**Product**
A self-driving transport robot that drives under its own four-legged rack, lifts it, carries it away and sets it down. A column at one end carries a touch screen. The rack is part of the product.

**Who needs it**
Small factories and warehouses, buying from a catalogue. They move goods between stations all day and have no staff to program or maintain special machines.

**Goals**
- Payload 900 kg. Its centre may lie 80 mm off the rack's middle lengthwise, 40 mm sideways and 0.9 m above the floor.
- The robot refuses a load that is too heavy or badly placed.
- Travel at 1.4 m/s; lift or set down within 10 s.
- 10 hours' work per charge; recharge within 3 hours.

**Size and mass**
- Load bed at least 0.9 x 1.1 m, never higher than 0.6 m.
- With the rack: through a 1.2 m doorway, at most 1.6 m long, turning on the spot within 2.1 m.
- Screen for a standing person; nothing above 1.8 m.
- Robot and empty rack at most 350 kg together.

**Surroundings**
- Dry, level indoor floors with steps of 5 mm, shared with people on foot.
- Safety to ISO 3691-4.
- Must use our existing charging dock: 58 V, 25 A, two contacts 160 and 210 mm above the floor, 242 mm off centre.

**Business**
- 150 a year, a middle-priced product.
- We are a builder of mobile robots with a welding and sheet-metal shop. Drives, sensors and most controls are bought.
- There is no money for moulds larger than a screen housing.
- Two people assemble each robot with hand tools and a hoist.

**Design reasoning**

**What 900 kg asks for**

Robot and rack are budgeted at 273 kg, so 1,173 kg moves when laden. Drives and grip are sized for a stop at 1.2 m/s², about what the brakes alone give when the power fails, which takes 1,173 x 1.2 = 1.4 kN at the tyres; the controller brakes more gently. The lift raises load, rack, deck and carriage, about 991 kg or 9.7 kN. The load bed must stay under 600 mm when raised, so wheels, battery, lift and deck share about half a metre of height.

**Keeping grip without lifting the casters**

Two driven wheels on one axis turn the robot on the spot; casters carry the corners. Six wheels on a rigid frame would leave a driven wheel hanging at a 5 mm step. Sprung driven wheels are the usual cure. But at a friction of 0.5 and the 324 kg drawn, a laden stop at 1.2 m/s² needs 2.9 kN on the tyres, and the empty robot without its rack weighs only 2.8 kN. Such springs would raise it off its casters.

So each driven wheel shares a rocker with a front caster. The pivot lies 220 mm ahead of the axle and 225 mm behind the trailing caster's contact, so tyre and caster share its load about equally and grip grows with payload. The rear casters share a beam that swings about a lengthwise pin. The frame thus stands on three pivots. The rocker pivots lie 345 mm ahead of the rack's middle and the rear caster swivels 355 mm behind it.

The wheels move ±10 mm before the rockers meet polyurethane sleeves on a cross tube. The rear beam takes 12 mm between its casters. Rubber buffers over the rockers' noses limit pitching.

**Driving and stopping**

Each wheel has a 750 W servo motor and a 20:1 gearbox: 2.4 x 20 x 0.9 = 43 N m rated, 129 N m peak. A stop at 1.2 m/s² needs 1.4 kN x 0.1 m / 2 = 70 N m per wheel. At 3,000 rpm the 200 mm wheel runs at 1.57 m/s.

The rocker's cheek is 15 mm S355, solid from pivot to wheel, because the tyre's side force bends and twists it there. By estimate, a laden tyre that slides would bring a 10 mm plate to 220 to 320 MPa; 1.5 times the thickness divides this by 1.5² = 2.25, to about 100 to 140 MPa. Both rockers turn in bronze bushes on one 40 mm hardened shaft.

**Lifting in 200 mm**

A scissor lift with 600 mm arms folded to 80 mm would need 9.7 kN / tan 7.7° = 72 kN to start. Four Tr24 x 5 screws need no such force and support the deck's carriage near its corners. One chain from a 25:1 worm gearmotor turns them together. With worm and chain at 65% and screws at 35%, the motor gives 17 kN against the 9.7 kN needed. The screws turn at 120 rpm, so 60 mm takes 6 s. Their 4.2° lead angle helps to hold the load, and the motor has a brake.

Guide posts take the side forces. Four 500 kg load cells between carriage and deck find the load's weight and place. With the load at the brief's limits, the worst cell carries 0.66 x 0.60 x 939 kg plus its share of the deck, about 380 kg at rest; a stop at 1.2 m/s² adds some 70 kg.

**The rack and its 23 mm gap**

The rack is 35 x 35 x 2.5 mm S355 tube. Over the robot its underside stands 23 mm above the lowered deck, so the stroke lifts it 37 mm. The hard standing case is all 900 kg in the middle bay. Centred, it puts two loads of 2.2 kN on each side rail, 412 mm from its legs: 909 N m, or 287 MPa in a single tube. Off centre by the brief's limits, one rail takes 3.3 and 1.5 kN: 1,110 N m, or 350 MPa, just under the yield point. A single tube would also sag about 11 mm at the cross bars with a centred load. Larger tube throughout would raise the bed and add mass. The side rails, though, run outside the robot, so each has a second tube welded under it from leg to leg. The pair has a section modulus of 8,720 mm³: it sees 1,110 N m / 8,720 mm³ = 127 MPa and sags 2 mm. The cross bars see up to 3.3 kN x 254 mm = 838 N m, or 265 MPa, and sag 6 mm more with a centred load. That leaves some 15 mm for driving in, and about 13 mm with the load off centre.

**Frame, deck and covers at 150 a year**

The frame is laser-cut steel, welded and powder coated. Its 6 mm bed carries the lift. Welding moves plates, so the seats for lift screws, guide posts and scanners are milled in one set-up after the last weld. The deck is a 4 mm plate on 70 mm ribs; its long ribs lie under the rack's inner bars.

Body-sized injection moulds are ruled out. Folded metal would need welded and ground corners. I use 3 mm vacuum-formed ABS with 1° draft, parted into panels and routed. The forming moulds, up to 800 x 1,250 mm for the band, are still larger than a screen housing, which misses the brief. Unless the client allows them, which is yet to be asked, the covers must be folded. Only the screen's shell and bezel and the corner lenses are injection moulded. The camera pod is printed nylon.

The column is a 100 x 50 x 2.5 mm steel tube inside a folded aluminium casing. A person leaning on the screen with 300 N puts 300 x 1,068 / 12,400 = 26 MPa into it.

**People around it**

Two 270° safety scanners stand at opposite corners. Their fields change with speed and deck position, and leave out the rack's legs when it is carried. The controller brakes at 0.8 m/s² ahead and 0.6 m/s² in reverse. From full speed the motors stop the robot in 1.57² / 1.6 = 1.54 m; 0.2 s of response adds 0.31 m, and the field is 2.1 m long. Switch edges guard both ends and the deck's rim, where the mat projects 20 mm as a soft flap.

**Power and cables**

A 51.2 V, 50 Ah pack holds 2,560 Wh. It slides out at the rear, while a small buffer supply keeps the electronics alive. Motors, gearboxes, casters, bearings, chain, sensors and controls are bought, except for our own interface and LED boards.

Cables run inside. Those to the rockers and lift have free loops; most others are tied to walls and trays. An isolator on the rear plate cuts pack, buffer cells and charge line. A key switch releases the wheel brakes with the buffer's cells, so a robot with a flat pack can be pushed.

**Building and opening it**

The welded frame receives column stand, scanners and lift first. The endless chain is laid on before the motor plate bridges it. Nuts and guide bushes find their places on screws and posts before they are tightened. Rockers, rear beam and electronics trays follow, then covers, column and deck. Four screws and one lead free the deck for service, and eye bolts in its blocks take the hoist. Each skirt panel comes off alone.

**Check against the brief**

- 900 kg: drive and lift suffice by calculation. The standing rack stays below its 355 MPa yield point, with 127 MPa in its doubled side rails and 265 MPa in its cross bars under an off-centre load. The fatigue of the cross bars' welds over many set-downs is still to be worked out, and may call for thicker tube. The cheek may see 100 to 140 MPa when a laden tyre slides, an estimate. Rack and cheek are to be tested.
- Off-centre load: the cells suffice. At 1.2 m/s² a centred stop would need a friction of about 0.4, or nearly 0.5 in reverse; a load behind and to one side might need 0.6 at the less loaded tyre, and nearly 0.9 in reverse, where that tyre would slide. With the load at its rear limit, such a stop in reverse would bring the rear casters to about 4 kN each, just over their 400 kg (3.9 kN) rating. So the controller brakes at 0.8 m/s² ahead and 0.6 m/s² in reverse, where the less loaded tyre needs about 0.4, and the scanner field of 2.1 m covers the 1.57² / 1.6 + 0.31 = 1.85 m to a stop. To be tested, above all on dusty floors. Also to be tested are the rear casters, at about 3.7 kN each, and a stop without power, where the brakes alone give 4 x 20 x 2 / 0.1 = 1.6 kN, or 1.3 m/s². In reverse this would again overload the rear casters and slide a tyre, so stronger casters and gentler brakes are needed.
- Refusing bad loads: cells fitted, but the limits now set let 900 kg lie 200 mm ahead and 50 mm aside, which puts 0.90 x 0.63 x 939 = 532 kg on a 500 kg cell. They must be narrowed, then tested.
- Speed: met, 1.57 m/s. Lift time: met, 6 s.
- 10 hours: 12.8 h at a mean 200 W; to be tested. Recharge: 50 Ah / 25 A = 2 h plus the final taper; to be tested.
- Load bed: met, 1,050 x 1,270 mm, 545 mm high when raised.
- Doorway: met, 1,085 mm over the feet. Length: met, 1,442 mm from screen to rear feet. Turning: met, 1.90 m. Height: met, 1.61 m, with the screen's middle at 1.51 m.
- Mass: 273 kg budgeted; the pieces add up to about 324 kg, over the budget but under the limit, and a crank for the lift will add a little; to be weighed. At 324 kg a laden stop at 1.2 m/s² needs 73 N m per wheel, still well below the peak.
- 5 mm steps: the travel is there; laden crossings are to be tested.
- Dock: met, pads at 160 and 210 mm, 242 mm off centre.
- ISO 3691-4: missed while a trapped foot cannot be freed without power, as told below; all else to be tested.
- Moulds: missed, as the covers' forming moulds are larger than a screen housing; the client must allow them, or the covers be folded.
- Price: not costed.
- Assembly by two people with hand tools and a hoist: not shown; the order above has to be tried.
- Buyers without programmers or fitters: open until the screen's software and a service plan are worked out.

The lift has no hand drive, so a robot without power cannot set its rack down, nor free a trapped foot. Before release it needs a hand crank that can be turned from outside with the deck loaded, and its brake a hand release. Still to be worked out are the crank's way past the moving carriage and how a hand reaches the brake's release; the model has neither.

design.py (build123d, millimetres) builds the pieces and their assembly, and ends with product, the parts list, where each made piece names the folder of its shop programs. Its other words: bodies: what moves as one, the first standing still; joins: how the copies of a body hold; joints: a tree, each at 0 in the pose drawn; stops: copies that meet at the end of a range; couples: gears, screws, belts and cables; followers: pushed along until they touch; rolls: how it runs on the floor; cables: drawn only; order: each copy with the way it comes from, and how far; show: about six seconds of the product at work; along: threaded on before the wire is fixed; bends: pressed aside as the other moves; carries: the load of its use; yearly: how many are made in a year; spec: the ratings, loads, sizes and flows of such a product; drives: what moves each axis; tools: tool points with their payload. Part 1 of 5:

FILE: design.py
"""Under-ride lifting robot, 900 kg, with screen column and rack. The column end is the front (-y)."""
import math
from functools import cache

from build123d import *


# ---------------------------------------------------------------- covers
LENGTH, WIDTH, DECK_TOP, CORNER_R = 1250, 800, 450, 110
COVER_T, COVER_GAP = 3, 0.1
DRAFT = 1  # the upright walls lean in to leave the forming tool
SKIRT_Z, SHOULDER_Z, SHELF_Z, WAIST_TOP, SHOULDER_ANGLE = 50, 258, 284, 351, 33
SEAM_Y, SKIRT_SEAM = 470, 2  # between the skirt's end and side panels
SEAM_STRIP, SEAM_STRIP_MID, SEAM_SCREW_IN, SEAM_SCREW_H = (40, 184, 3), 100, 11, (28, 172)  # laps each of these seams from behind
WAIST_FOOT, WAIST_SEAM = (358, 560, 8), 1  # each end of the waist is a cover of its own, and stays on the frame with its scanner
SKIRT_RAIL, SKIRT_RAIL_T, SKIRT_RAIL_L, SKIRT_RAIL_Z, STAY_L, STAY_HOLE = (20, 70), 2, 800, 54, 90, 20  # guards each wheel
WAIST_X, WAIST_Y, WAIST_CUT, WAIST_R = 325, 548, 45, 24
WAIST_BLEND = 9  # the hot sheet needs this radius at the waist's foot
TRAY_Z, BAND_Z, BAND_TOP, TRAY_ANGLE, RIM_R, RIM_W = 354, 368, 441, 50, 7, 32
SKIRT_SCREWS = [(x, 112 - SKIRT_Z) for x in (-202, 202)]
WAIST_SCREWS = [(x, 322 - SHELF_Z) for x in (-134, 134, 264)]
SIDE_SCREW_Y, SIDE_SCREW_H = 250, 160
SONAR_H, SONAR_D = 171, 14
BUMPER_L, BUMPER_H, BUMPER_MID, BUMPER_OUT, BUMPER_RAIL_T = 548, 20, 12, 16, 8
BUMPER_SCREWS = [(x, BUMPER_MID) for x in (-240, -80, 80, 240)]
BUMPER_LEAD = (180, BUMPER_MID)
PANEL_H = 402 - BAND_Z  # buttons, cameras and corner lights share this height on the band
STOP_X, POWER_X, STOP_D, POWER_D = 205, -203, 22, 19
CAMERA_SLOT, CAMERA_WINDOW, CAMERA_EAR_X, CAMERA_EAR_Y = (91, 12), (92, 13), 60, 606
LENS_W, LENS_H, LENS_R, LENS_LAP, LENS_PLAY, LENS_DRAFT = 160, 30, 5, 6, 0.5, 0.6
GROMMET_HOLE = 9
COVER_HOLE, SONAR_HOLE, STOP_HOLE, POWER_HOLE = 5, 14.5, 22.3, 19.3
RIM_SCREWS = [(s * 387, y) for s in (1, -1) for y in (-110, 320)] + [(s * 200, 612) for s in (1, -1)]
STRIP_T, STRIP_INSET, STRIP_BACK = 3, 13, -529
STRIP_SCREWS = [(s * x, y) for s in (1, -1) for x, y in ((178, -579), (274, -548))]
LAMP_AT, LAMP_D, LAMP_PCD, LAMP_HOLE = (-226, -570), 61, 68, 12
LAMP_BODY_Z, LAMP_BODY_H, LAMP_TIER_H, LAMP_CAP_H, LAMP_POLE_D = 566, 126, 77, 22, 19
LAMP_SPIGOT_D, LAMP_SPIGOT_L, LAMP_GRIP = 52, 8, 0.06  # where the lamp's modules lock into one another
SCANNER_AT, SCANNER_D, SCANNER_H, SCANNER_FLANGE, SCANNER_FLANGE_T = (329, -560), 57, 59, 68, 5
SCANNER_PCD, SCANNER_Z = 76, SHELF_Z + 0.5
# only the scanner's hood stands over the shelf; its body, 80 square, lies under it on the bed
SCANNER_BODY, SCANNER_BODY_R, SCANNER_BODY_IN, SCANNER_BODY_H, SCANNER_NECK, SCANNER_NOTCH = 80, 12, 17, 28, 44, 47
SCANNER_SCREWS, SCANNER_SOCKET_X, M12_PLUG, M12_THREAD_L = [(s * 28, 0) for s in (1, -1)], 14, (15, 42), 9  # IEC 61076-2-101
HATCH_W, HATCH_H, HATCH_MID = 366, 170, 112  # battery hatch at the rear
HATCH_SCREWS = [(x, HATCH_MID + h) for x in (-171, 171) for h in (-65, 65)]
HATCH_PAD, HATCH_PAD_X = (70, 20, 6), 110
CHARGE_AT, CHARGE_BLOCK, CHARGE_PITCH, CHARGE_SCREW_PITCH = (-242, 135), (44, 116, 12), 50, 96
CHARGE_HOLE, CHARGE_BUSH_L, LUG_T, LUG_REACH, LUG_L = 26, 10, 1.5, 16, 16
ISOLATOR_AT, ISOLATOR_D, ISOLATOR_L, ISOLATOR_FLANGE, ISOLATOR_FLANGE_T, ISOLATOR_PITCH = (242, 115), 56, 44, 68, 5, 54
RELEASE_AT, SERVICE_WINDOW = (ISOLATOR_AT[0], 172), ((ISOLATOR_AT[0], 134), 72, 112, 7)

# ---------------------------------------------------------------- column and head
COLUMN_W, COLUMN_FRONT, COLUMN_TOP, COLUMN_R = 245, -610, 1376, 12
COLUMN_DEPTH, CASING_T, CASING_LIP = 68, 2, 38
COLUMN_BACK, CASING_Z = COLUMN_FRONT + COLUMN_DEPTH, BAND_TOP + 1
CASING_H = COLUMN_TOP - CASING_Z
COVER_SCREWS = [(x, h) for x in (-95, 95) for h in (110, 490, 870)]
SPINE_SCREWS = [(0, h) for h in (150, 490, 830)]
LIGHT_BAR_L, LIGHT_BAR_W = 840, 12  # blue strips in the column's sides
SPINE_W, SPINE_D, SPINE_T, SPINE_TOP, SLEEVE_D, SLEEVE_T, RIVET_NUT_D = 100, 50, 2.5, 1432, 10, 2, 7
HEAD_W, HEAD_H, HEAD_R, HEAD_MID = 350, 233, 25, (-615, 1506)
HEAD_T, HEAD_TILT, SHELL_T, BEZEL_T, BEZEL_SPIGOT = 60, 25, 3, 5.5, 3
GLASS_W, GLASS_H, GLASS_T = 337, 220, 3
HEAD_CAP_D, HEAD_CAP_H, HEAD_CAP_HOLE, HEAD_CAP_BACK, HEAD_CAP_X, HEAD_CAP_Y = 14, 4, 9, 16, 91, -38
DISPLAY_BACK, VESA, VESA_UP, HEAD_SCREW_X, HEAD_SCREW_Z = 45, 75, 15, 25, 1410  # VESA 75 mount
HEAD_BUSH_D, HEAD_BUSH_T = 16, 2
POD_Z, POD_BASE, POD_FRONT, POD_OUT, POD_UP, POD_TILT = 1319, (156, 110), (132, 72), 44, 21, 15
FUNNEL, FUNNEL_THROAT, FUNNEL_DEPTH, POD_EAR_X, THROAT_RIM = (114, 57), (48, 26), 19, 35, 2
POD_SLIT, POD_SLIT_Z = (77, 5), -31
POD_SCREWS = [(x, z) for x in (-67, 67) for z in (-26, 36)]

# ---------------------------------------------------------------- rack
RACK_W, RACK_L, RACK_H, RACK_Y, TUBE, TUBE_T, TUBE_R = 1050, 1270, 508, 125, 35, 2.5, 3
RACK_FOOT, RACK_FOOT_T, RACK_INNER_X, RACK_BRACE_Z, RACK_BAYS = 70, 8, 254, 165, 3
RACK_LEG_X, RACK_LEG_Y = (RACK_W - TUBE) / 2, (RACK_L - TUBE) / 2
RACK_PITCH = 2 * RACK_LEG_Y / RACK_BAYS
RACK_GAP = RACK_H - TUBE - DECK_TOP

# ---------------------------------------------------------------- frame, all of it
THIN, PLATE, THICK = 4, 6, 10
FLOOR_Z, FLOOR_T, FLOOR_Y, BAY_X, BED_TOP = 30, 3, 555, 156, 250
BED_Z, WALL_X = BED_TOP - PLATE, BAY_X + THIN
FACING, PILOT_PLAY = 1, 0.06  # the seats of screws, guides and scanners are milled in one set-up, after welding
PAD_Z = BED_TOP - FACING
BED_X, BED_END_X, BED_Y, BED_END_Y = 250, 312, 552, 372
FRONT_BULKHEAD_Y, REAR_BULKHEAD_Y, GUSSET_Y = -170, 205, (-440, -220, -130, 380, 470)
END_PLATE_X, RAIL_TOP, RAIL_Y, RAIL_L, RAIL_W, RAIL_T = 280, 80, 418, 330, 30, 4
SILL_Y, SILL_TOP = 585, RAIL_TOP - 1
CABLE_RAIL_Y, CABLE_RAIL_L, CABLE_RAIL_W, CABLE_RAIL_T = 35, 630, 25, 3
POST_AT, POST_D, POST_TAP = (292, 400), 25, (6, 16)
TOP_Z = BAND_TOP - COVER_T - PLATE
TOP_INSET = 8.5
STAND_Y, STAND_W, STAND_D, STAND_BOLTS = -485, 150, 100, (100, 50)
STAND_FOOT, STAND_FOOT_BOLTS = (210, 110, 8), [(s * 92, STAND_Y + y) for s in (1, -1) for y in (-36, 0, 36)]
WAIST_PLATE_T, WAIST_BAR, WAIST_LEG_X, WAIST_LEG_W, WAIST_BOLT_Y = 3, 20, 130, 40, -528
FOOT_T, FOOT_W, FOOT_FRONT = 15, 160, -597
FOOT_Z = TOP_Z + PLATE - FOOT_T
PILLARS = [(s * 355, y) for s in (1, -1) for y in (-420, 0, 420)] + [(s * 120, t * 585) for s in (1, -1) for t in (1, -1)]
SMALL_WAY, LARGE_WAY = 26, 40  # holes for cable grommets
COLUMN_CABLE_HOLES, REAR_LEAD = [(s * 101, -560) for s in (1, -1)], (138, 176)
FAN_AT, FAN_LEAD, FAN, FAN_PITCH, FAN_T = (-330, 192), (-410, 215), 60, 50, 15
BRACKET_W, BRACKET_FROM, BRACKET_DROP = 40, 215, 52

# ---------------------------------------------------------------- running gear, all of it
WHEEL_D, WHEEL_W, TRACK, TYRE_T, HUB_T = 200, 60, 660, 10, 30
AXLE_Z, AXLE_D, AXLE_KEY, AXLE_THREAD = WHEEL_D / 2, 30, (8, 7, 25), 20
WHEEL_HOLES, WHEEL_HOLE_D, WHEEL_HOLE_PCD = 6, 38, 110
CASTER_X, CASTER_Y, CASTER_H, CASTER_D, CASTER_TRAIL, CASTER_HOLES, CASTER_PLATE = 280, 480, 130, 100, 35, (105, 80), (135, 110)
# the rockers' pivots lie as far ahead of the rack's middle as the rear beam lies behind it, so a full load in any of the rack's bays does not tip the frame
PIVOT_Y, PIVOT_Z, PIVOT_D, PIVOT_PLAY, BOSS_D, BUSH_D, BUSH_L, BUSH_FLANGE = -220, 112, 40, 0.06, 60, 46, 30, 3
BUSH_GRIP = 0.08  # the bush is this much larger than its seat, and its bore closes by as much
HUB_X0, HUB_X1, BOSS_X0, END_PLAY = 190, 295, 146, 0.7
PIVOT_X = HUB_X1 + BUSH_FLANGE + END_PLAY
PIVOT_WASHER_T = 5
STAY_X = PIVOT_X + PIVOT_WASHER_T
CHEEK_X, CHEEK_T = CASTER_X - THICK / 2, 15  # the cheek's inner face, and its thickness outward from there
STOP_BAR_Y, STOP_BAR_D, STOP_BAR_T, BUFFER_D, BUFFER_BORE, BUFFER_L, WHEEL_TRAVEL = 135, 35, 5, 47, 34.4, 30, 10
ROCK = round(math.degrees(math.asin(WHEEL_TRAVEL / -PIVOT_Y)), 1)
# a rubber spring of 60 N/mm over each rocker's nose lets the front casters prop the frame and damps its pitching; level, it only just touches
PITCH_BUFFER_AT, PITCH_BUFFER_D, PITCH_BUFFER_H, PITCH_STUD_L, BUFFER_PAD = (CASTER_X, GUSSET_Y[0]), 40, 40, 10, 46
# the rear casters share a beam that swings under the battery, so that the frame stands on three pivots
BEAM_Z, BEAM_L, BEAM_W, BEAM_H, BEAM_T, BEAM_R, SWING = 52, 360, 100, 40, 3, 6, 1.2
ARM_T, ARM_FROM, ARM_HEEL, ARM_TOE, ARM_RISE, REAR_SEAT_X, REAR_SEAT_W = 8, 120, WALL_X + 7, 197, 28, 208, 128
BEAM_PIN_D, BEAM_PIN_PLAY, BEAM_HUB_D, BEAM_HUB_L, BEARER_HOLE = 20, 0.05, 32, 118, 20.2
BEAM_BUSH_D, BEAM_BUSH_L, BEAM_BUSH_FLANGE, BEAM_BUSH_GRIP = 24, 20, (28, 2), 0.04  # ISO 2795
BEARER_Y = BEAM_HUB_L / 2 + BEAM_BUSH_FLANGE[1] + 0.3
# at a step the casters push the beam against the face of one bearer: the floor's end backs the front one, and a tongue of the sill the rear one
FLOOR_BACK, FLOOR_FLANGE, PIN_WINDOW = CASTER_Y - BEARER_Y - THICK, 30, (210, 166)
SILL_TONGUE_Y, SILL_TONGUE_ROOT, SILL_TONGUE_TIP = CASTER_Y + BEARER_Y + THICK / 2, 120, 60
KEEPER, KEEPER_X, KEEPER_BOLTS = (20, 36, 5), 6, [(17, s * 10) for s in (1, -1)]
GEARBOX_L, GEARBOX_R, GEARBOX_PILOT, GEARBOX_PCD, LAY_OFFSET, STAGES = 85, 58, 70, 94, 55, (5, 4)
MOTOR, MOTOR_L, BRAKE_L, ENCODER_L = 80, 110, 38, 24
MOTOR_TORQUE, MOTOR_RPM, OVERLOAD = 2.4, 3000, 3

# ---------------------------------------------------------------- lift
DECK_X, DECK_FRONT, DECK_BACK, DECK_T, MAT_T, CELL_AT = 385, -526, 610, 4, 2, (192, 250)
FLAP, EDGE_W, EDGE_T, EDGE_LEAD_X = 20, 16, 4, 140  # the mat reaches past the steel as a soft flap, and a switch edge lies under the steel's rim
STROKE, OVERTRAVEL, LIFT_Y, SCREW_AT, GUIDE_AT = 60, 2, RACK_Y, (200, 300), (200, 180)
SCREW_D, SCREW_LEAD, JOURNAL_D, JOURNAL_KEY = 24, 5, 20, (6, 6, 20)  # Tr24x5; DIN 6885 key
RADIAL, TAIL, THRUST = (20, 42, 12), (20, 47, 14), (20, 40, 14)  # bearings 6004 and 6204 take the chain's pull, 51204 the load
HOUSING_D, HOUSING_SPIGOT, HOUSING_PCD, HOUSING_DROP = 92, 56, 76, 60
THRUST_Z, RADIAL_Z, SCREW_SEAT = PAD_Z + 3, PAD_Z - 19, PAD_Z - HOUSING_DROP
SPROCKET_Z, SPROCKET_L, SPROCKET_W, TEETH, CHAIN_PITCH, ROLLER_D = THRUST_Z + THRUST[2], 28, 7.2, 19, 12.7, 8.51  # ISO 606 08B
PITCH_R = CHAIN_PITCH / 2 / math.sin(math.pi / TEETH)
CHAIN_PIN_D, CHAIN_W = 4.45, 17  # over its riveted pins
COLLAR_Z = SPROCKET_Z + SPROCKET_L
CHAIN_Z = COLLAR_Z - SPROCKET_W / 2
NUT_Z, NUT_L, NUT_D, NUT_FLANGE_D, NUT_FLANGE_T, NUT_PCD = COLLAR_Z + PLATE + OVERTRAVEL, 48, 38, 72, 12, 58
LOCKNUT_H, LOCK_THREAD_L, JOURNAL_GRIP = 9, 11, 0.01  # the journal is k5, a light press in the rings that turn with it
SCREW_Z, SCREW_TOP = SCREW_SEAT - LOCK_THREAD_L, NUT_Z + NUT_L + STROKE + OVERTRAVEL
CARRIAGE_Z, CARRIAGE_X, CARRIAGE_L, CARRIAGE_H, CARRIAGE_WINDOW = NUT_Z + NUT_FLANGE_T, 268, 694, 50, (316, 594)
CARRIAGE_TOP = CARRIAGE_Z + PLATE
GUIDE_D, GUIDE_PLAY, GUIDE_L, GUIDE_FOOT_H, GUIDE_PCD, GUIDE_BUSH_D = 25, 0.15, 160, 30, 52, 35
GUIDE_FOOT_D, GUIDE_SPIGOT, GUIDE_DROP = 66, 32, 4
DECK_Z, RIB_H, BLOCK, CELL_D = DECK_TOP - MAT_T - DECK_T, 70, 40, 50
RIB_Z, LIP_X, LIP_FRONT, LIP_BACK = DECK_Z - RIB_H, 256, -424, 504
LIFT_DRIVE_AT, WORM_OFFSET, WORM_RATIO, WORM_BOX_H, WORM_PILOT, WORM_PCD = (0, 45), 40, 25, 84, 50, 75
MOTOR_PLATE_Z, MOTOR_SPACERS = 306, [(-45, -35), (45, -35), (-65, 112), (102, 112)]
# a new chain of 216 links is taut with the idler as drawn; the slide gives it 12 mm of slack for fitting, and takes up 65 mm of wear
IDLER_AT, IDLER_RACE_L, SLACKEN, TAKE_UP, HEAVY_WASHER_T = (0, 315), 15, 8, 42, 3
SLIDE_W, SLIDE_NOSE, SLIDE_TAIL, SLIDE_SCREW_AT = 64, 20, 108, (18, 55)
JACK_BLOCK, JACK_H, JACK_L = (52, 16, 20), 8, 80
JACK_AT = (0, IDLER_AT[1] + SLIDE_TAIL + SLACKEN + 1 + JACK_BLOCK[1] / 2)
CHAIN_GUIDE, CHAIN_GUIDE_X, CHAIN_GUIDE_SCREWS, CHAIN_GUIDE_GRIP = (12, 290, 33), SCREW_AT[0] + PITCH_R, [(0, s * 90) for s in (1, -1)], 19
PIN_GROOVE, GUIDE_RAMP, GUIDE_RAMP_ANGLE = (7, 3), 4, 30
SWITCH_AT, SWITCH_D, SWITCH_SETTING, SWITCH_SCREWS = (-132, 185), 12, 8, [(26, -9), (26, 9)]
LIFT_CABLE_HOLE = (-50, 174)

# ---------------------------------------------------------------- electrics, all of them
BATTERY, BATTERY_PLUG, BATTERY_POLES, PLUG = (308, 406, 159), (0, 190), [(18, 0), (-18, 0)], (56, 26, 28)
# the pack has 2 mm of play a side; chamfer and funnel catch 6, and the socket floats by 2.5 before the pins meet
SOCKET_FLANGE, SOCKET_DEPTH, POCKET_DEPTH, PLUG_LEAD_IN, PIN_RECESS, FLOAT, FLOAT_BUSH_D, FLOAT_BUSH_L = 4, 34, 22, 3, 8, 2.5, 7, 6
SOCKET_EARS = [(s * 50, 0) for s in (1, -1)]
BATTERY_FEET = 2.5  # its two front feet stop on the bulkhead
POWER_TRAY, POWER_TRAY_Y, POWER_TRAY_SCREWS, TONGUE_W = (306, 350), -430, [(s * 140, -572) for s in (1, -1)], 60
CONTROL_TRAY, CONTROL_TRAY_Y, CONTROL_TRAY_Z = (490, 186), -325, BED_TOP + 12
CONTROL_TRAY_SCREWS = [(s * 232, CONTROL_TRAY_Y + t * 80) for s in (1, -1) for t in (1, -1)]
CONTROL_TRAY_SLOT = (-30, CONTROL_TRAY_Y, 44, 150)
EAR_T, EAR_OUT, SOCKET_H = 4, 7, 8
# cased units: length, width, height, and their sockets on top
DRIVE = (150, 44, 90), [(x, 0) for x in (-60, -34, -10, 22, 58, 6)]
CONTACTOR = (56, 54, 64), [(-15, 12), (15, 12), (0, -15)]
FUSE, FUSE_SEAT, FUSE_LID = ((64, 30, 36), [(-20, 0), (20, 0)]), (100, 194), (52, 24)
CHOPPER = (64, 30, 48), [(-20, 0), (20, 0)]
RESISTOR = (165, 60, 30), [(60, 0)]
DISTRIBUTOR = (150, 36, 40), [(x, y) for y in (-9, 9) for x in range(-63, 64, 18)]
CONVERTER = (84, 56, 34), [(-28, 0), (28, 0)]
BUFFER_PACK = (84, 90, 84), [(x, y) for x in (28, -28) for y in (30, 10, -10, -30)]
COMPUTER = (130, 110, 52), [(x, y) for y in (-44, 44) for x in range(-52, 53, 26)] + [(-39, 0), (39, 0)]
SAFETY = (130, 56, 70), [(x, y) for y in (-14, 14, 0) for x in range(-50, 51, 20)]
ROUTER = (70, 44, 26), [(0, 0)]
AMPLIFIER = (90, 40, 24), [(x, y) for x in (-32, 32) for y in (-10, 10)] + [(0, 0)]
BOARD, BOARD_T, BOARD_AT, BOARD_UP = (140, 100), 1.6, (-150, -355), 10
BOARD_HOLES = [(x, t * 45) for x in (-65, 0, 65) for t in (1, -1)]
BOARD_PLUGS = dict(supply=(52, 36), can=(26, 36), lamp=(-2, 36), lights=(-27, 36),
                   button=(52, -36), sonar=(30, -36), cells=(5, -36), bars=(-22, -36), fans=(-46, -36))
LED_BOARD, LED_BOARD_OUT, LED_HOLES, LED_PLUGS, HANGER_L = (100, 40), 52, [(-44, -13), (44, -13)], [(24, -12), (-24, -12)], 30
CLEAR = {3: 3.4, 4: 4.5, 5: 5.5, 6: 6.6, 8: 9, 10: 11}

# ---------------------------------------------------------------- places
SIDES = (1, -1)
ENDS = (Rot(0, 0, 0), Rot(0, 0, 180))
DOWN = Rot(180, 0, 0)
LEAN = Rot(90 - DRAFT, 0, 0)
SLOPE = math.tan(math.radians(DRAFT))
BEHIND_COVER = Pos(0, 0, -COVER_T - COVER_GAP)
# outer faces of the covers: x across, y up the face, z outward
SKIRT_FACES = [end * Pos(0, -LENGTH / 2, SKIRT_Z) * LEAN for end in ENDS]
END_PLATES = [face * BEHIND_COVER for face in SKIRT_FACES]
SKIRT_SIDES = [end * Rot(0, 0, 90) * Pos(0, -WIDTH / 2, SKIRT_Z) * LEAN for end in ENDS]
WAIST_FACES = [end * Pos(0, -WAIST_Y, SHELF_Z) * LEAN for end in ENDS]
BAND_FACES = [end * Pos(0, -LENGTH / 2, BAND_Z) * LEAN for end in ENDS]
# centres of the four corner radii, y toward the corner
CORNERS = [Pos(s * (WIDTH / 2 - CORNER_R), t * (LENGTH / 2 - CORNER_R)) * Rot(0, 0, math.degrees(math.atan2(-s, t)))
           for s, t in ((1, -1), (-1, -1), (-1, 1), (1, 1))]
COLUMN_AT = Pos(0, COLUMN_FRONT, CASING_Z)
COLUMN_REAR = Pos(0, COLUMN_BACK, CASING_Z) * Rot(0, 0, 180) * Rot(90, 0, 0)
HEAD_AT = Pos(0, COLUMN_FRONT, COLUMN_TOP)
HEAD_FACE = Pos(0, HEAD_MID[0] - COLUMN_FRONT, HEAD_MID[1] - COLUMN_TOP) * Rot(90 - HEAD_TILT, 0, 0)
HEAD_CAPS = [Rot(0, 0, turn) * Pos(along, out - (HEAD_CAP_BACK - BEZEL_T) * SLOPE, -HEAD_CAP_BACK) * Rot(-90 - DRAFT, 0, 0)
             for turn, along, out in ((0, HEAD_CAP_X, HEAD_H / 2), (90, HEAD_CAP_Y, HEAD_W / 2))]
BEAM_AT = Pos(0, CASTER_Y, BEAM_Z) * Rot(90, 0, 0)  # y up, z forward along the pin
POD_AT = Pos(0, COLUMN_FRONT, POD_Z)
POD_FACE = Pos(0, -POD_OUT, POD_UP) * Rot(90 + POD_TILT, 0, 0)


def four(x, y, mid=0):
    """Four points at +-x and mid +-y: front right, rear right, rear left, front left."""
    return [(x, mid - y), (x, mid + y), (-x, mid + y), (-x, mid - y)]


def ring(pcd, count, first=45, about=(0, 0)):
    """Points on a bolt circle."""
    turns = [math.radians(first + 360 * k / count) for k in range(count)]
    return [(about[0] + pcd / 2 * math.cos(a), about[1] + pcd / 2 * math.sin(a)) for a in turns]


def turned_too(points):
    """The points, and their twins at the other end of the robot."""
    return [(s * x, s * y) for s in SIDES for x, y in points]


def spots(points, z=0, on=Pos(), turn=Pos()):
    """A place at each point of a face."""
    return [on * Pos(x, y, z) * turn for x, y in points]


def lengthwise(side, x, thickness):
    """Place of a plate that stands lengthwise from x outward; its x is the robot's y, its y is up."""
    return Plane.YZ.offset(x if side > 0 else -x - thickness).location


def across(y, thickness, side=1):
    """Place of a plate that stands across the robot, centred on y; its y is up."""
    return Pos(0, y) * ENDS[side < 0] * Plane.XZ.offset(-thickness / 2).location


def outward(side, x, y, z):
    """Place whose z points out of the robot's side; its x is the robot's y."""
    return Plane((side * x, y, z), x_dir=(0, 1, 0), z_dir=(side, 0, 0)).location


SCREWS, GUIDES, CELLS, POSTS = four(*SCREW_AT, LIFT_Y), four(*GUIDE_AT, LIFT_Y), four(*CELL_AT, LIFT_Y), four(*POST_AT)
CASTERS = [(s * CASTER_X, t * CASTER_Y) for t in (-1, 1) for s in SIDES]
CASTER_BOLTS = four(CASTER_HOLES[0] / 2, CASTER_HOLES[1] / 2)
HOUSING_BOLTS = [p for at in SCREWS for p in ring(HOUSING_PCD, 4, about=at)]
NUT_BOLTS = [p for at in SCREWS for p in ring(NUT_PCD, 4, about=at)]
GUIDE_BOLTS = [p for at in GUIDES for p in ring(GUIDE_PCD, 3, 90, at)]
JACK_SCREWS = [(s * SLIDE_SCREW_AT[0], 0) for s in SIDES]
IDLER_BOLTS, JACK_BOLTS = ([(x, y) for x, _ in JACK_SCREWS] for y in (IDLER_AT[1] + SLIDE_SCREW_AT[1], JACK_AT[1]))
CHAIN_GUIDES = [(s * CHAIN_GUIDE_X, LIFT_Y) for s in SIDES]
CHAIN_GUIDE_BOLTS = [(x, y + along) for x, y in CHAIN_GUIDES for _, along in CHAIN_GUIDE_SCREWS]
SWITCH_BOLTS = [(SWITCH_AT[0] + x, SWITCH_AT[1] + y) for x, y in SWITCH_SCREWS]
SCANNERS = [end * Pos(*SCANNER_AT) * Rot(0, 0, 45) for end in ENDS]  # y points inward
SCANNER_BOLTS = [tuple(p.position)[:2] for scanner in SCANNERS for p in spots(SCANNER_SCREWS, on=scanner)]
WAIST_BOLTS = turned_too([(s * WAIST_LEG_X + t * WAIST_LEG_W / 4, WAIST_BOLT_Y) for s in SIDES for t in SIDES])
PITCH_BUFFERS = [(s * PITCH_BUFFER_AT[0], PITCH_BUFFER_AT[1]) for s in SIDES]
CABLE_RAIL_BOLTS = [(BED_X + CABLE_RAIL_W / 2, s * SIDE_SCREW_Y) for s in SIDES]
STAY_YS = (PIVOT_Y, STOP_BAR_Y)
STAYS = [outward(s, STAY_X, y, PIVOT_Z) for s in SIDES for y in STAY_YS]
COLUMN_BOLTS = four(STAND_BOLTS[0] / 2, STAND_BOLTS[1] / 2, STAND_Y)
LAMP_BOLTS = ring(LAMP_PCD, 3, 270, LAMP_AT)
PLUG_AT = (-LAMP_AT[0], LAMP_AT[1])
CHARGE_PADS = [(0, s * CHARGE_PITCH / 2) for s in SIDES]
CHARGE_SCREWS = [(0, s * CHARGE_SCREW_PITCH / 2) for s in SIDES]
ISOLATOR_SCREWS = four(ISOLATOR_PITCH / 2, ISOLATOR_PITCH / 2)
FAN_BOLTS = four(FAN_PITCH / 2, FAN_PITCH / 2)
LED_BOARDS = [c * Pos(0, LED_BOARD_OUT, TOP_Z - HANGER_L) * Rot(0, 180, 0) for c in CORNERS]
HANGERS = [tuple(p.position)[:2] for b in LED_BOARDS for p in spots(LED_HOLES, on=b)] + turned_too([(s * CAMERA_EAR_X, -CAMERA_EAR_Y) for s in SIDES])
GEARMOTORS = [outward(s, CHEEK_X, 0, AXLE_Z) for s in SIDES]
WHEELS = [outward(s, (TRACK - WHEEL_W) / 2, 0, AXLE_Z) for s in SIDES]
WORM_BOX = Pos(*LIFT_DRIVE_AT, MOTOR_PLATE_Z + PLATE)
LIFT_MOTOR = WORM_BOX * Plane((WORM_OFFSET, 55, WORM_BOX_H / 2), x_dir=(0, 0, 1), z_dir=(0, -1, 0)).location
POWER_TOP, CONTROL_TOP, ALONG_Y = RAIL_TOP + THIN, CONTROL_TRAY_Z + THIN, Rot(0, 0, 90)
DRIVES = spots([(x, -345) for x in (-104, -54, -4)], POWER_TOP, turn=ALONG_Y)
CONTACTORS = spots([(78, -300), (78, -372)], POWER_TOP)
CONVERTERS = spots([(-100, -551), (-30, -551)], POWER_TOP, turn=ALONG_Y)
CHOPPER_AT, DISTRIBUTOR_AT, RESISTOR_AT = Pos(84, -436, POWER_TOP), Pos(-38, -469, POWER_TOP), Pos(0, -108, FLOOR_Z + FLOOR_T)
FUSE_AT = Pos(FUSE_SEAT[0], REAR_BULKHEAD_Y - THIN / 2, FUSE_SEAT[1]) * Rot(90, 0, 0) * ALONG_Y
BUFFER_PACK_AT = Pos(75, -551, POWER_TOP) * ALONG_Y
COMPUTER_AT, SAFETY_AT = Pos(64, CONTROL_TRAY_Y, CONTROL_TOP) * ALONG_Y, Pos(172, CONTROL_TRAY_Y, CONTROL_TOP) * ALONG_Y
ROUTER_AT, AMPLIFIER_AT = Pos(-150, -266, CONTROL_TOP), Pos(0, LIFT_Y - 322, CARRIAGE_TOP)
BOARD_PLACE = Pos(*BOARD_AT, CONTROL_TOP + BOARD_UP)


def ears(*units):
    """Where the two fixing screws of each cased unit stand."""
    return [tuple((at * Pos(s * (kind[0][0] / 2 + EAR_OUT), 0)).position)[:2] for kind, places in units for at in places for s in SIDES]


POWER_EARS = ears((DRIVE, DRIVES), (CONTACTOR, CONTACTORS), (CONVERTER, CONVERTERS), (CHOPPER, [CHOPPER_AT]),
                  (DISTRIBUTOR, [DISTRIBUTOR_AT]), (BUFFER_PACK, [BUFFER_PACK_AT]))
CONTROL_EARS = ears((COMPUTER, [COMPUTER_AT]), (SAFETY, [SAFETY_AT]), (ROUTER, [ROUTER_AT]))
AMPLIFIER_EARS = ears((AMPLIFIER, [AMPLIFIER_AT]))
RESISTOR_EARS = ears((RESISTOR, [RESISTOR_AT]))
FUSE_EARS = ears((FUSE, [Pos(*FUSE_SEAT) * ALONG_Y]))
BOARD_POSTS = [(BOARD_AT[0] + x, BOARD_AT[1] + y) for x, y in BOARD_HOLES]


# ---------------------------------------------------------------- features that many pieces share
def holes(d, points):
    """Round holes in the open sketch."""
    with Locations(*points):
        Circle(d / 2, mode=Mode.SUBTRACT)


def windows(width, height, r, points):
    """Rounded windows in the open sketch."""
    with Locations(*points):
        RectangleRounded(width, height, r, mode=Mode.SUBTRACT)


def cylinder(d, z0, z1, points=((0, 0),), mode=Mode.ADD):
    """Cylinders along z in the open part."""
    with Locations(*[(x, y, (z0 + z1) / 2) for x, y in points]):
        Cylinder(d / 2, abs(z1 - z0), mode=mode)


def bore(d, z0, z1, points=((0, 0),)):
    cylinder(d, z0, z1, points, Mode.SUBTRACT)


def pierce(d, places, depth=12):
    """Holes square to a cover's wall, at places on its outer face."""
    with Locations(*places):
        Cylinder(d / 2, depth, mode=Mode.SUBTRACT)


def tapped(size, depth, place):
    """A blind tapped hole in the open part: the thread, and three pitches of core hole beyond it."""
    pitch = {4: 0.7, 6: 1, 8: 1.25, 10: 1.5}[size]
    with Locations(place):
        Cylinder(size / 2, depth, align=(Align.CENTER, Align.CENTER, Align.MAX), mode=Mode.SUBTRACT)
        Cylinder((size - pitch) / 2, depth + 3 * pitch, align=(Align.CENTER, Align.CENTER, Align.MAX), mode=Mode.SUBTRACT)


def sink_across(size):
    return 2.24 * size + 0.1


def sink(size, z, points, turn=Pos()):
    """Clearance holes with the seat of an ISO 10642 head, entered at height z."""
    with Locations(*spots(points, z, turn=turn)):
        CounterSinkHole(CLEAR[size] / 2, sink_across(size) / 2, counter_sink_angle=90)


def broken(outline):
    """The (r, z) corners of a turned outline given as (diameter, z) or (diameter, z, chamfer)."""
    points, out = [Vector(p[0] / 2, p[1]) for p in outline], []
    for k, (p, given) in enumerate(zip(points, outline)):
        neighbours = (points[k - 1], points[(k + 1) % len(points)])
        out += [p + (q - p).normalized() * given[2] for q in neighbours] if len(given) > 2 else [p]
    return [(round(p.X, 4), round(p.Y, 4)) for p in out]


def half_section(outline):
    """The sketch that a turned piece is revolved from."""
    with BuildSketch(Plane.XZ) as section:
        Polygon(*broken(outline), align=None)
    return section.sketch


def folded(line, t, r):
    """The section of a bent sheet: its centre line through these corners, inside radius r."""
    with BuildSketch() as section:
        with BuildLine():
            FilletPolyline(*line, radius=r + t / 2)
        trace(line_width=t)
    return section.sketch


def body_outline(inset=0):
    """The body's plan, a rounded rectangle."""
    with BuildSketch() as plan:
        RectangleRounded(WIDTH - 2 * inset, LENGTH - 2 * inset, CORNER_R - inset)
    return plan.sketch


def waist_outline(inset=0):
    """The waist's plan, cut back at the two scanner corners."""
    with BuildSketch() as plan:
        Polygon(*turned_too([(-WAIST_X, -WAIST_Y), (WAIST_X - WAIST_CUT, -WAIST_Y), (WAIST_X, WAIST_CUT - WAIST_Y)]), align=None)
        fillet(plan.vertices(), WAIST_R)
        if inset:
            offset(amount=-inset)
    return plan.sketch


def level_edges(part, z):
    return [e for e in part.edges() if abs(e.bounding_box().min.Z - z) < 0.01 and abs(e.bounding_box().max.Z - z) < 0.01]


# ================================================================ covers
@cache
def skirt_body(inset=0, past=0):
    """All that lies inside the skirt's outer face, or inside its wall."""
    shelf = SHELF_Z - inset
    crease = SHOULDER_Z - inset * (math.tan(math.radians(SHOULDER_ANGLE - DRAFT) / 2) + SLOPE)
    with BuildPart() as body:
        extrude(Pos(0, 0, SKIRT_Z - past) * body_outline(inset - past * SLOPE), crease - SKIRT_Z + past, taper=DRAFT)
        extrude(body.faces().sort_by(Axis.Z)[-1], shelf - crease, taper=SHOULDER_ANGLE)
        fillet(level_edges(body, crease), 9 - inset)
        fillet(level_edges(body, shelf), 10 - inset)
        extrude(Pos(0, 0, shelf) * waist_outline(inset - inset * SLOPE), WAIST_TOP + past - shelf, taper=DRAFT)
        fillet(body.faces().filter_by(Plane.XY).sort_by(Axis.Z)[1].inner_wires()[0].edges(), WAIST_BLEND + inset)
    return body.part


END_FIXINGS, WAIST_FIXINGS = spots(SKIRT_SCREWS, on=SKIRT_FACES[0]), spots(WAIST_SCREWS, on=WAIST_FACES[0])
SIDE_FIXINGS = spots([(s * y, h) for s in SIDES for y, h in [(SIDE_SCREW_Y, SIDE_SCREW_H), *[(SEAM_Y - SEAM_SCREW_IN, h) for h in SEAM_SCREW_H]]], on=SKIRT_SIDES[0])
SKIRT_FIXINGS = [end * p for fixings in (END_FIXINGS, SIDE_FIXINGS) for end in ENDS for p in fixings]
WAIST_COVER_FIXINGS = [end * p for end in ENDS for p in WAIST_FIXINGS]
STAY_OPENINGS = {s: spots([(s * y, PIVOT_Z - SKIRT_Z) for y in STAY_YS], on=SKIRT_SIDES[0]) for s in SIDES}
BUMPER_FIXINGS = [p for face in END_PLATES for p in spots(BUMPER_SCREWS, on=face)]
BUMPER_LEADS = [face * Pos(*BUMPER_LEAD) for face in END_PLATES]
SONAR_AT = SKIRT_FACES[0] * Pos(0, SONAR_H)
BUMPER_NOTCH = ((0, BUMPER_MID / 2), BUMPER_L + 3, BUMPER_MID + BUMPER_H + 4, 3.5)
SKIRT_WINDOWS = [((0, HATCH_MID - 10), HATCH_W + 2, HATCH_H + 22, 9), (CHARGE_AT, CHARGE_BLOCK[0] + 2, CHARGE_BLOCK[1] + 2, 7), SERVICE_WINDOW]


def end_windows(*sizes):
    """Windows through the skirt's end face, in the open part."""
    with BuildSketch(Plane((0, -LENGTH / 2, SKIRT_Z), x_dir=(1, 0, 0), z_dir=(0, -1, 0))) as cuts:
        for at, width, height, r in sizes:
            with Locations(at):
                RectangleRounded(width, height, r)
    extrude(cuts.sketch, -9, mode=Mode.SUBTRACT)


@cache
def skirt_shell():
    """All the skirt's panels, before they are parted."""
    with BuildPart() as shell:
        add(skirt_body())
        add(skirt_body(COVER_T, 1), mode=Mode.SUBTRACT)
    return shell.part


def waist_foot(side):
    """The seam on the shelf round a waist cover: the end panel's edge (1) or the cover's (-1). Each has half of the notch for the scanner's neck."""
    x, y, r = (size + side * WAIST_SEAM / 2 for size in WAIST_FOOT)
    with BuildSketch() as foot:
        RectangleRounded(2 * x, 2 * y, r)
        with Locations(SCANNER_AT):
            Circle(SCANNER_NOTCH / 2, mode=Mode.ADD if side > 0 else Mode.SUBTRACT)
    return foot.sketch


END_SEAM = Plane.XZ.offset(SEAM_Y + SKIRT_SEAM / 2)


@cache
def skirt_end():
    """What the two end panels share; each slides off its end of the robot, over the bumper and from under the scanner's flange."""
    with BuildPart() as panel:
        add(skirt_shell())
        split(bisect_by=END_SEAM, keep=Keep.TOP)
        extrude(Pos(0, 0, SHOULDER_Z) * waist_foot(1), BAND_Z - SHOULDER_Z, mode=Mode.SUBTRACT)
        pierce(COVER_HOLE, END_FIXINGS)
        end_windows(BUMPER_NOTCH)
    return panel.part


@cache
def make_front_skirt():
    with BuildPart() as skirt:
        add(skirt_end())
        pierce(SONAR_HOLE, [SONAR_AT])
    return skirt.part


@cache
def make_rear_skirt():
    """With windows for the hatch, the charge block and the two service switches."""
    with BuildPart() as skirt:
        add(skirt_end())
        end_windows(*SKIRT_WINDOWS)
    return skirt.part


@cache
def make_waist_cover():
    with BuildPart() as cover:
        add(skirt_shell())
        split(bisect_by=END_SEAM, keep=Keep.TOP)
        extrude(Pos(0, 0, SHOULDER_Z) * waist_foot(-1), BAND_Z - SHOULDER_Z, mode=Mode.INTERSECT)
        pierce(COVER_HOLE, WAIST_FIXINGS)
    return cover.part


def side_skirt(side):
    """One panel from seam to seam; it comes off sideways, and opens wheel, casters and the scanner's plugs."""
    with BuildPart() as panel:
        add(skirt_shell())
        Box(WIDTH, 2 * SEAM_Y - SKIRT_SEAM, DECK_TOP, align=(Align.MIN, Align.CENTER, Align.MIN), mode=Mode.INTERSECT)
        pierce(COVER_HOLE, SIDE_FIXINGS)
        pierce(STAY_HOLE, STAY_OPENINGS[side])
    return panel.part


@cache
def make_right_skirt():
    return side_skirt(1)


@cache
def make_left_skirt():
    return side_skirt(-1)


@cache
def make_seam_strip():
    """Bonded behind an end panel's edge; the side panel lies on it and is screwed to it."""
    with BuildPart() as strip:
        with BuildSketch():
            RectangleRounded(*SEAM_STRIP[:2], 4)
            holes(4, [(SEAM_SCREW_IN, h - SEAM_STRIP_MID) for h in SEAM_SCREW_H])
        extrude(amount=-SEAM_STRIP[2])
    return strip.part


@cache
def make_skirt_rail():
    """Bonded along a side panel's lower edge, and screwed to a stay before and behind the wheel."""
    with BuildPart() as rail:
        add(angle(*SKIRT_RAIL, SKIRT_RAIL_T, SKIRT_RAIL_L))
        pierce(CLEAR[10], [outward(1, 0, s * (STOP_BAR_Y - PIVOT_Y) / 2, PIVOT_Z - SKIRT_RAIL_Z) for s in SIDES])
    return rail.part


@cache
def band_body(inset=0, past=0):
    with BuildPart() as body:
        extrude(Pos(0, 0, BAND_Z - past) * body_outline(inset - past * SLOPE), BAND_TOP - inset - BAND_Z + past, taper=DRAFT)
        fillet(level_edges(body, BAND_TOP - inset), RIM_R - inset)
    return body.part


def light_window(grow, taper=0):
    """What a corner light takes of the band, seen along the corner's diagonal."""
    with BuildPart() as window:
        with BuildSketch(Plane((0, 0.55 * CORNER_R, 0), x_dir=(-1, 0, 0), z_dir=(0, 1, 0))):
            with Locations((0, BAND_Z + PANEL_H)):
                RectangleRounded(LENS_W + 2 * grow, LENS_H + 2 * grow, LENS_R + grow)
        extrude(amount=CORNER_R / 2, taper=taper)
    return window.part


def band_opening():
    """The opening in the band's top; a shelf stays under the black strip, notched for the column's foot."""
    back, notch = LENGTH / 2 - RIM_W, COLUMN_W / 2 - 8
    with BuildSketch() as opening:
        Polygon(*[(s * x, y) for s in SIDES for x, y in
                  [(notch, FOOT_FRONT - 2), (notch, STRIP_BACK), (WIDTH / 2 - RIM_W, STRIP_BACK), (WIDTH / 2 - RIM_W, back)][::s]], align=None)
        fillet(opening.vertices().group_by(Axis.Y)[-1], CORNER_R - RIM_W)
        fillet([v for v in opening.vertices() if v.Y < 0], 8)
    return opening.sketch


STOPS = [face * Pos(STOP_X, PANEL_H) for face in BAND_FACES]
POWER_AT = BAND_FACES[0] * Pos(POWER_X, PANEL_H)
CAMERAS = [end * Pos(0, -LENGTH / 2 + PANEL_H * SLOPE, BAND_Z + PANEL_H) for end in ENDS]
STRIP_HOLES = {CLEAR[4]: STRIP_SCREWS + LAMP_BOLTS, LAMP_HOLE: [LAMP_AT, PLUG_AT]}


@cache
def make_band():
    with BuildPart() as band:
        add(band_body())
        add(band_body(COVER_T, 1), mode=Mode.SUBTRACT)
        extrude(Pos(0, 0, BAND_TOP) * band_opening(), 5, both=True, mode=Mode.SUBTRACT)
        with Locations(*CORNERS):
            add(light_window(LENS_PLAY), mode=Mode.SUBTRACT)
        with BuildSketch(*[Plane(p * Rot(90, 0, 0)) for p in CAMERAS]):
            SlotOverall(*CAMERA_WINDOW)
        extrude(amount=6, both=True, mode=Mode.SUBTRACT)
        pierce(STOP_HOLE, STOPS)
        pierce(POWER_HOLE, [POWER_AT])
        for d, points in ((CLEAR[4], RIM_SCREWS), *STRIP_HOLES.items()):
            bore(d, BAND_TOP - 5, BAND_TOP + 1, points)
    return band.part


@cache
def tray_body(inset=0, past=0):
    """The dish under the band: a flat floor and a chamfer all round."""
    lean, rise = math.radians(TRAY_ANGLE), BAND_Z - 0.5 - TRAY_Z
    with BuildPart() as body:
        top = Pos(0, 0, TRAY_Z + rise + past) * body_outline(0.5 + inset / math.cos(lean) - past * math.tan(lean))
        extrude(-top.face(), rise + past - inset, taper=TRAY_ANGLE)
        fillet(level_edges(body, TRAY_Z + inset), 9 - inset)
    return body.part


TRAY_OPENING = 4


@cache
def make_band_tray():
    with BuildPart() as tray:
        add(tray_body())
        add(tray_body(COVER_T, 1), mode=Mode.SUBTRACT)
        extrude(Pos(0, 0, TRAY_Z) * waist_outline(TRAY_OPENING), 6, both=True, mode=Mode.SUBTRACT)
        bore(CLEAR[4], TRAY_Z - 1, TRAY_Z + 5, PILLARS)
    return tray.part


@cache
def make_corner_lens():
    """Opal lens: its face stands flush in the band's window, its flange is bonded behind the wall."""
    home = CORNERS[0].inverse()
    with BuildPart() as lens:
        for outer, inner, grow, taper in ((0, COVER_T + 1, 0.2, LENS_DRAFT), (COVER_T + COVER_GAP, COVER_T + 2.5, LENS_LAP, -LENS_DRAFT)):
            with BuildPart():
                add(home * band_body(outer))
                add(light_window(grow, taper), mode=Mode.INTERSECT)
                add(home * band_body(inner), mode=Mode.SUBTRACT)
        with BuildPart(mode=Mode.SUBTRACT):
            add(home * band_body(2.5))
            add(light_window(-2.5, LENS_DRAFT), mode=Mode.INTERSECT)
    return lens.part

@cache
def make_strip():
    """The fixed black strip round the column's foot."""
    with BuildPart() as strip:
        with BuildSketch() as plan:
            add(body_outline(STRIP_INSET))
            with Locations((0, STRIP_BACK)):
                Rectangle(WIDTH, LENGTH, align=(Align.CENTER, Align.MIN), mode=Mode.SUBTRACT)
            windows(COLUMN_W + 3, 2 * (COLUMN_DEPTH + CASING_T + 2), 6, [(0, COLUMN_FRONT)])
            fillet([v for v in plan.vertices() if v.Y < COLUMN_FRONT and abs(v.X) < COLUMN_W], 4)
            for d, points in STRIP_HOLES.items():
                holes(d, points)
        extrude(amount=STRIP_T)
    return strip.part


@cache
def make_hatch():
    """Shuts the battery in its bay."""
    with BuildPart() as hatch:
        with BuildSketch():
            with Locations((0, HATCH_MID)):
                RectangleRounded(HATCH_W, HATCH_H, 8)
            holes(CLEAR[4], HATCH_SCREWS)
            windows(60, 5, 2.4, [(x, HATCH_MID + h) for x in (-80, 0, 80) for h in (-52, -40, 40, 52)])
        extrude(amount=COVER_T)
    return hatch.part


@cache
def make_hatch_pad():
    """Squeezed by a quarter, it keeps the battery in its socket."""
    with BuildPart() as pad:
        with BuildSketch():
            RectangleRounded(*HATCH_PAD[:2], 4)
        extrude(amount=HATCH_PAD[2])
    return pad.part


# ================================================================ column, head and pod
CASING_R = COLUMN_R - CASING_T
CASING_LINE = [(s * x, y) for s in (-1, 1) for x, y in
               [(COLUMN_W / 2 - CASING_LIP, COLUMN_DEPTH - CASING_T / 2), ((COLUMN_W - CASING_T) / 2, COLUMN_DEPTH - CASING_T / 2),
                ((COLUMN_W - CASING_T) / 2, CASING_T / 2)][::-s]]
CASING_FRONT = Pos(0, 0, POD_Z - CASING_Z) * Rot(90, 0, 0)
LIGHT_BARS = [outward(s, COLUMN_W / 2, COLUMN_DEPTH / 2, CASING_H / 2) for s in SIDES]
CLINCH_HOLE = 5.4


@cache
def make_column_casing():
    with BuildPart() as casing:
        extrude(folded(CASING_LINE, CASING_T, CASING_R), CASING_H)
        with BuildSketch(Plane(CASING_FRONT)):  # behind the pod: speaker and camera lead
            with Locations((0, POD_SLIT_Z)):
                SlotOverall(64, 16)
            with Locations((34, 20)):
                RectangleRounded(44, 40, 6)
        extrude(amount=5, both=True, mode=Mode.SUBTRACT)
        with BuildSketch(*[Plane(p) for p in LIGHT_BARS]):
            SlotOverall(LIGHT_BAR_L + 1, LIGHT_BAR_W + 1, rotation=90)
        extrude(amount=5, both=True, mode=Mode.SUBTRACT)
        pierce(CLEAR[3], spots(POD_SCREWS, on=CASING_FRONT))
        pierce(CLINCH_HOLE, spots(COVER_SCREWS, on=COLUMN_AT.inverse() * COLUMN_REAR))
    return casing.part


@cache
def make_column_cover():
    """Closes the casing's back and ties it to the spine."""
    with BuildPart() as cover:
        with BuildSketch():
            RectangleRounded(COLUMN_W - 2 * COLUMN_R - 4, CASING_H, 2, align=(Align.CENTER, Align.MIN))
            holes(CLEAR[4], COVER_SCREWS)
            holes(CLEAR[5], SPINE_SCREWS)
        extrude(amount=CASING_T)
    return cover.part


def box_section(width, depth, wall, r):
    with BuildSketch() as section:
        RectangleRounded(width, depth, r)
        RectangleRounded(width - 2 * wall, depth - 2 * wall, max(r - wall, 0.5), mode=Mode.SUBTRACT)
    return section.sketch


SPINE_Z, SPINE_Y, SPINE_R = FOOT_Z + FOOT_T, COLUMN_BACK - SPINE_D / 2, 5
SPINE_NUTS = [(x, CASING_Z + h - SPINE_Z) for x, h in SPINE_SCREWS]
SPINE_HOLES = [(s * HEAD_SCREW_X, HEAD_SCREW_Z - SPINE_Z) for s in SIDES]


@cache
def make_spine():
    with BuildPart() as spine:
        extrude(box_section(SPINE_W, SPINE_D, SPINE_T, SPINE_R), SPINE_TOP - SPINE_Z)
        pierce(RIVET_NUT_D, spots(SPINE_NUTS, on=Pos(0, SPINE_D / 2) * Rot(90, 0, 0)))
        pierce(SLEEVE_D + 0.2, spots(SPINE_HOLES, on=Rot(90, 0, 0)), 2 * SPINE_D)
    return spine.part


@cache
def make_spine_sleeve():
    """Keeps a head screw from crushing the spine."""
    with BuildPart() as sleeve:
        Cylinder(SLEEVE_D / 2, SPINE_D)
        Cylinder(SLEEVE_D / 2 - SLEEVE_T, SPINE_D, mode=Mode.SUBTRACT)
    return sleeve.part


@cache
def make_spine_foot():
    back = STAND_Y + STAND_D / 2
    with BuildPart() as foot:
        with BuildSketch():
            with Locations((0, (FOOT_FRONT + back) / 2)):
                RectangleRounded(FOOT_W, back - FOOT_FRONT, 8)
            holes(20, [(0, SPINE_Y)])
        extrude(amount=FOOT_T)
        sink(10, FOOT_T, COLUMN_BOLTS)
    return foot.part


IN_HEAD = HEAD_FACE.inverse()  # from the column's top to the head's face
HEAD_SCREWS = [Pos(s * HEAD_SCREW_X, COLUMN_DEPTH + SHELL_T, HEAD_SCREW_Z - COLUMN_TOP) * Rot(-90, 0, 0) for s in SIDES]
GLASS_R = HEAD_R - (HEAD_W - GLASS_W) / 2
HEAD_BUSH = [(SLEEVE_D, -SHELL_T, 0.3), (SLEEVE_D, 0), (HEAD_BUSH_D, 0), (HEAD_BUSH_D, HEAD_BUSH_T), (CLEAR[5], HEAD_BUSH_T), (CLEAR[5], -SHELL_T)]
HEAD_BUSH_HOLE = SLEEVE_D + 0.5


def head_outline(inset=0):
    with BuildSketch() as outline:
        RectangleRounded(HEAD_W - 2 * inset, HEAD_H - 2 * inset, HEAD_R - inset)
    return outline.sketch


def head_taper(inset, depth):
    """The head's outline, carried back from the bezel with draft."""
    with BuildPart() as body:
        extrude(-(Pos(0, 0, -BEZEL_T) * head_outline(inset)).face(), depth - BEZEL_T, taper=DRAFT)
    return body.part


@cache
def head_body(inset=0):
    """A tub, and behind it a wedge that carries the column's section up into it."""
    half, back = COLUMN_W / 2 - inset, COLUMN_DEPTH + SHELL_T - inset
    with BuildSketch() as section:
        Polygon(*[(s * x, y) for s in SIDES for x, y in [(half + 40 * SLOPE, -40), (half - back * SLOPE, back)][::s]], align=None)
        fillet(section.vertices().group_by(Axis.Y)[-1], COLUMN_R - inset)
    with BuildPart() as body:
        add(head_taper(inset, HEAD_T - inset))
        fillet(level_edges(body, inset - HEAD_T), 8 - inset)
        with BuildPart():
            extrude(IN_HEAD * Pos(0, 0, -inset) * section.sketch, HEAD_H)
            add(head_taper(inset, 3 * HEAD_T), mode=Mode.INTERSECT)
            split(bisect_by=Plane.XY.offset(20 - HEAD_T), keep=Keep.BOTTOM)
    return body.part


@cache
def make_head():
    """The white rear shell, which stands on the column's casing."""
    with BuildPart() as head:
        add(head_body())
        add(head_body(SHELL_T), mode=Mode.SUBTRACT)
        pierce(HEAD_BUSH_HOLE, [IN_HEAD * p for p in HEAD_SCREWS])
        pierce(HEAD_CAP_HOLE, HEAD_CAPS)
    return head.part


@cache
def make_head_bush():
    """Runs through the shell's wall onto a sleeve of the spine, so that the head screw clamps only steel; its collar holds the shell."""
    with BuildPart() as bush:
        revolve(half_section(HEAD_BUSH), Axis.Z)
    return bush.part


@cache
def make_bezel():
    """The white rim with the glass's rebate; its spigot is bonded into the shell."""
    with BuildPart() as bezel:
        extrude(Pos(0, 0, -BEZEL_T) * head_outline(), BEZEL_T, taper=DRAFT)
        fillet(level_edges(bezel, 0), 3)
        extrude(-(Pos(0, 0, -BEZEL_T) * head_outline(SHELL_T + COVER_GAP)).face(), BEZEL_SPIGOT, taper=DRAFT)
        rim = (HEAD_W - GLASS_W) / 2
        extrude(-head_outline(rim - 0.5).face(), GLASS_T, taper=DRAFT, mode=Mode.SUBTRACT)
        extrude(-head_outline(rim + 5).face(), BEZEL_T, taper=DRAFT, mode=Mode.SUBTRACT)
        extrude(Pos(0, 0, -BEZEL_T - BEZEL_SPIGOT) * head_outline(SHELL_T + 2), BEZEL_SPIGOT, taper=DRAFT, mode=Mode.SUBTRACT)
    return bezel.part


VESA_HOLES, DISPLAY_BRACKET_T = four(VESA / 2, VESA / 2, VESA_UP), 5
DISPLAY_SEAT = HEAD_FACE * Pos(0, 0, -DISPLAY_BACK - DISPLAY_BRACKET_T / 2)
LEG_Y = COLUMN_DEPTH - SPINE_D - DISPLAY_BRACKET_T / 2
DISPLAY_LINE = [(LEG_Y, HEAD_SCREW_Z - COLUMN_TOP - 14),
                (LEG_Y, DISPLAY_SEAT.position.Z + (LEG_Y - DISPLAY_SEAT.position.Y) / math.tan(math.radians(HEAD_TILT))),
                tuple((DISPLAY_SEAT * Pos(0, VESA_UP + VESA / 2 + 12)).position)[1:]]


@cache
def make_display_bracket():
    """Carries the display on the spine."""
    with BuildPart() as bracket:
        extrude(Plane.YZ * folded(DISPLAY_LINE, DISPLAY_BRACKET_T, DISPLAY_BRACKET_T), 50, both=True)
        pierce(CLEAR[4], spots(VESA_HOLES, on=DISPLAY_SEAT))
        pierce(5, [p * Pos(0, 0, -SPINE_D - SHELL_T) for p in HEAD_SCREWS])
    return bracket.part


def pod_body(inset):
    with BuildPart() as body:
        with BuildSketch(Plane.XZ):
            RectangleRounded(POD_BASE[0] - 2 * inset, POD_BASE[1] - 2 * inset, 14 - inset)
        with BuildSketch(Plane(POD_FACE).offset(-inset)):
            RectangleRounded(POD_FRONT[0] - 2 * inset, POD_FRONT[1] - 2 * inset, 12 - inset)
        loft()
        if not inset:
            fillet(body.faces().sort_by(Axis.Y)[0].edges(), 4)
    return body.part


INSERT_D, INSERT_L, FUNNEL_RIM, FUNNEL_RIM_T = 4, 4, 3, 1.5


@cache
def make_pod():
    with BuildPart() as pod:
        add(pod_body(0))
        add(pod_body(4), mode=Mode.SUBTRACT)
        with BuildPart():  # bosses for brass inserts
            seats = spots(POD_SCREWS, on=Rot(90, 0, 0))
            with Locations(*seats):
                Box(16, 11, 9, align=(Align.CENTER, Align.CENTER, Align.MIN))
            add(pod_body(1), mode=Mode.INTERSECT)
        pierce(INSERT_D, seats, 13)
        for grow, depth in ((0.3, FUNNEL_RIM_T), (0.3 - FUNNEL_RIM, 6)):
            with BuildSketch(Plane(POD_FACE)):
                RectangleRounded(FUNNEL[0] + 2 * grow, FUNNEL[1] + 2 * grow, 7 + grow)
            extrude(amount=-depth, mode=Mode.SUBTRACT)
        with BuildSketch(Plane.XZ.offset(2)):  # the speaker's slit
            with Locations((0, POD_SLIT_Z)):
                SlotOverall(*POD_SLIT)
        extrude(amount=POD_OUT, mode=Mode.SUBTRACT)
        with BuildSketch(Plane.YZ):  # a vent in each side
            with Locations((-17, 22)):
                SlotOverall(38, 2.5, rotation=90)
        extrude(amount=POD_BASE[0], both=True, mode=Mode.SUBTRACT)
    return pod.part


POD_EARS = [(s * POD_EAR_X, 0) for s in SIDES]
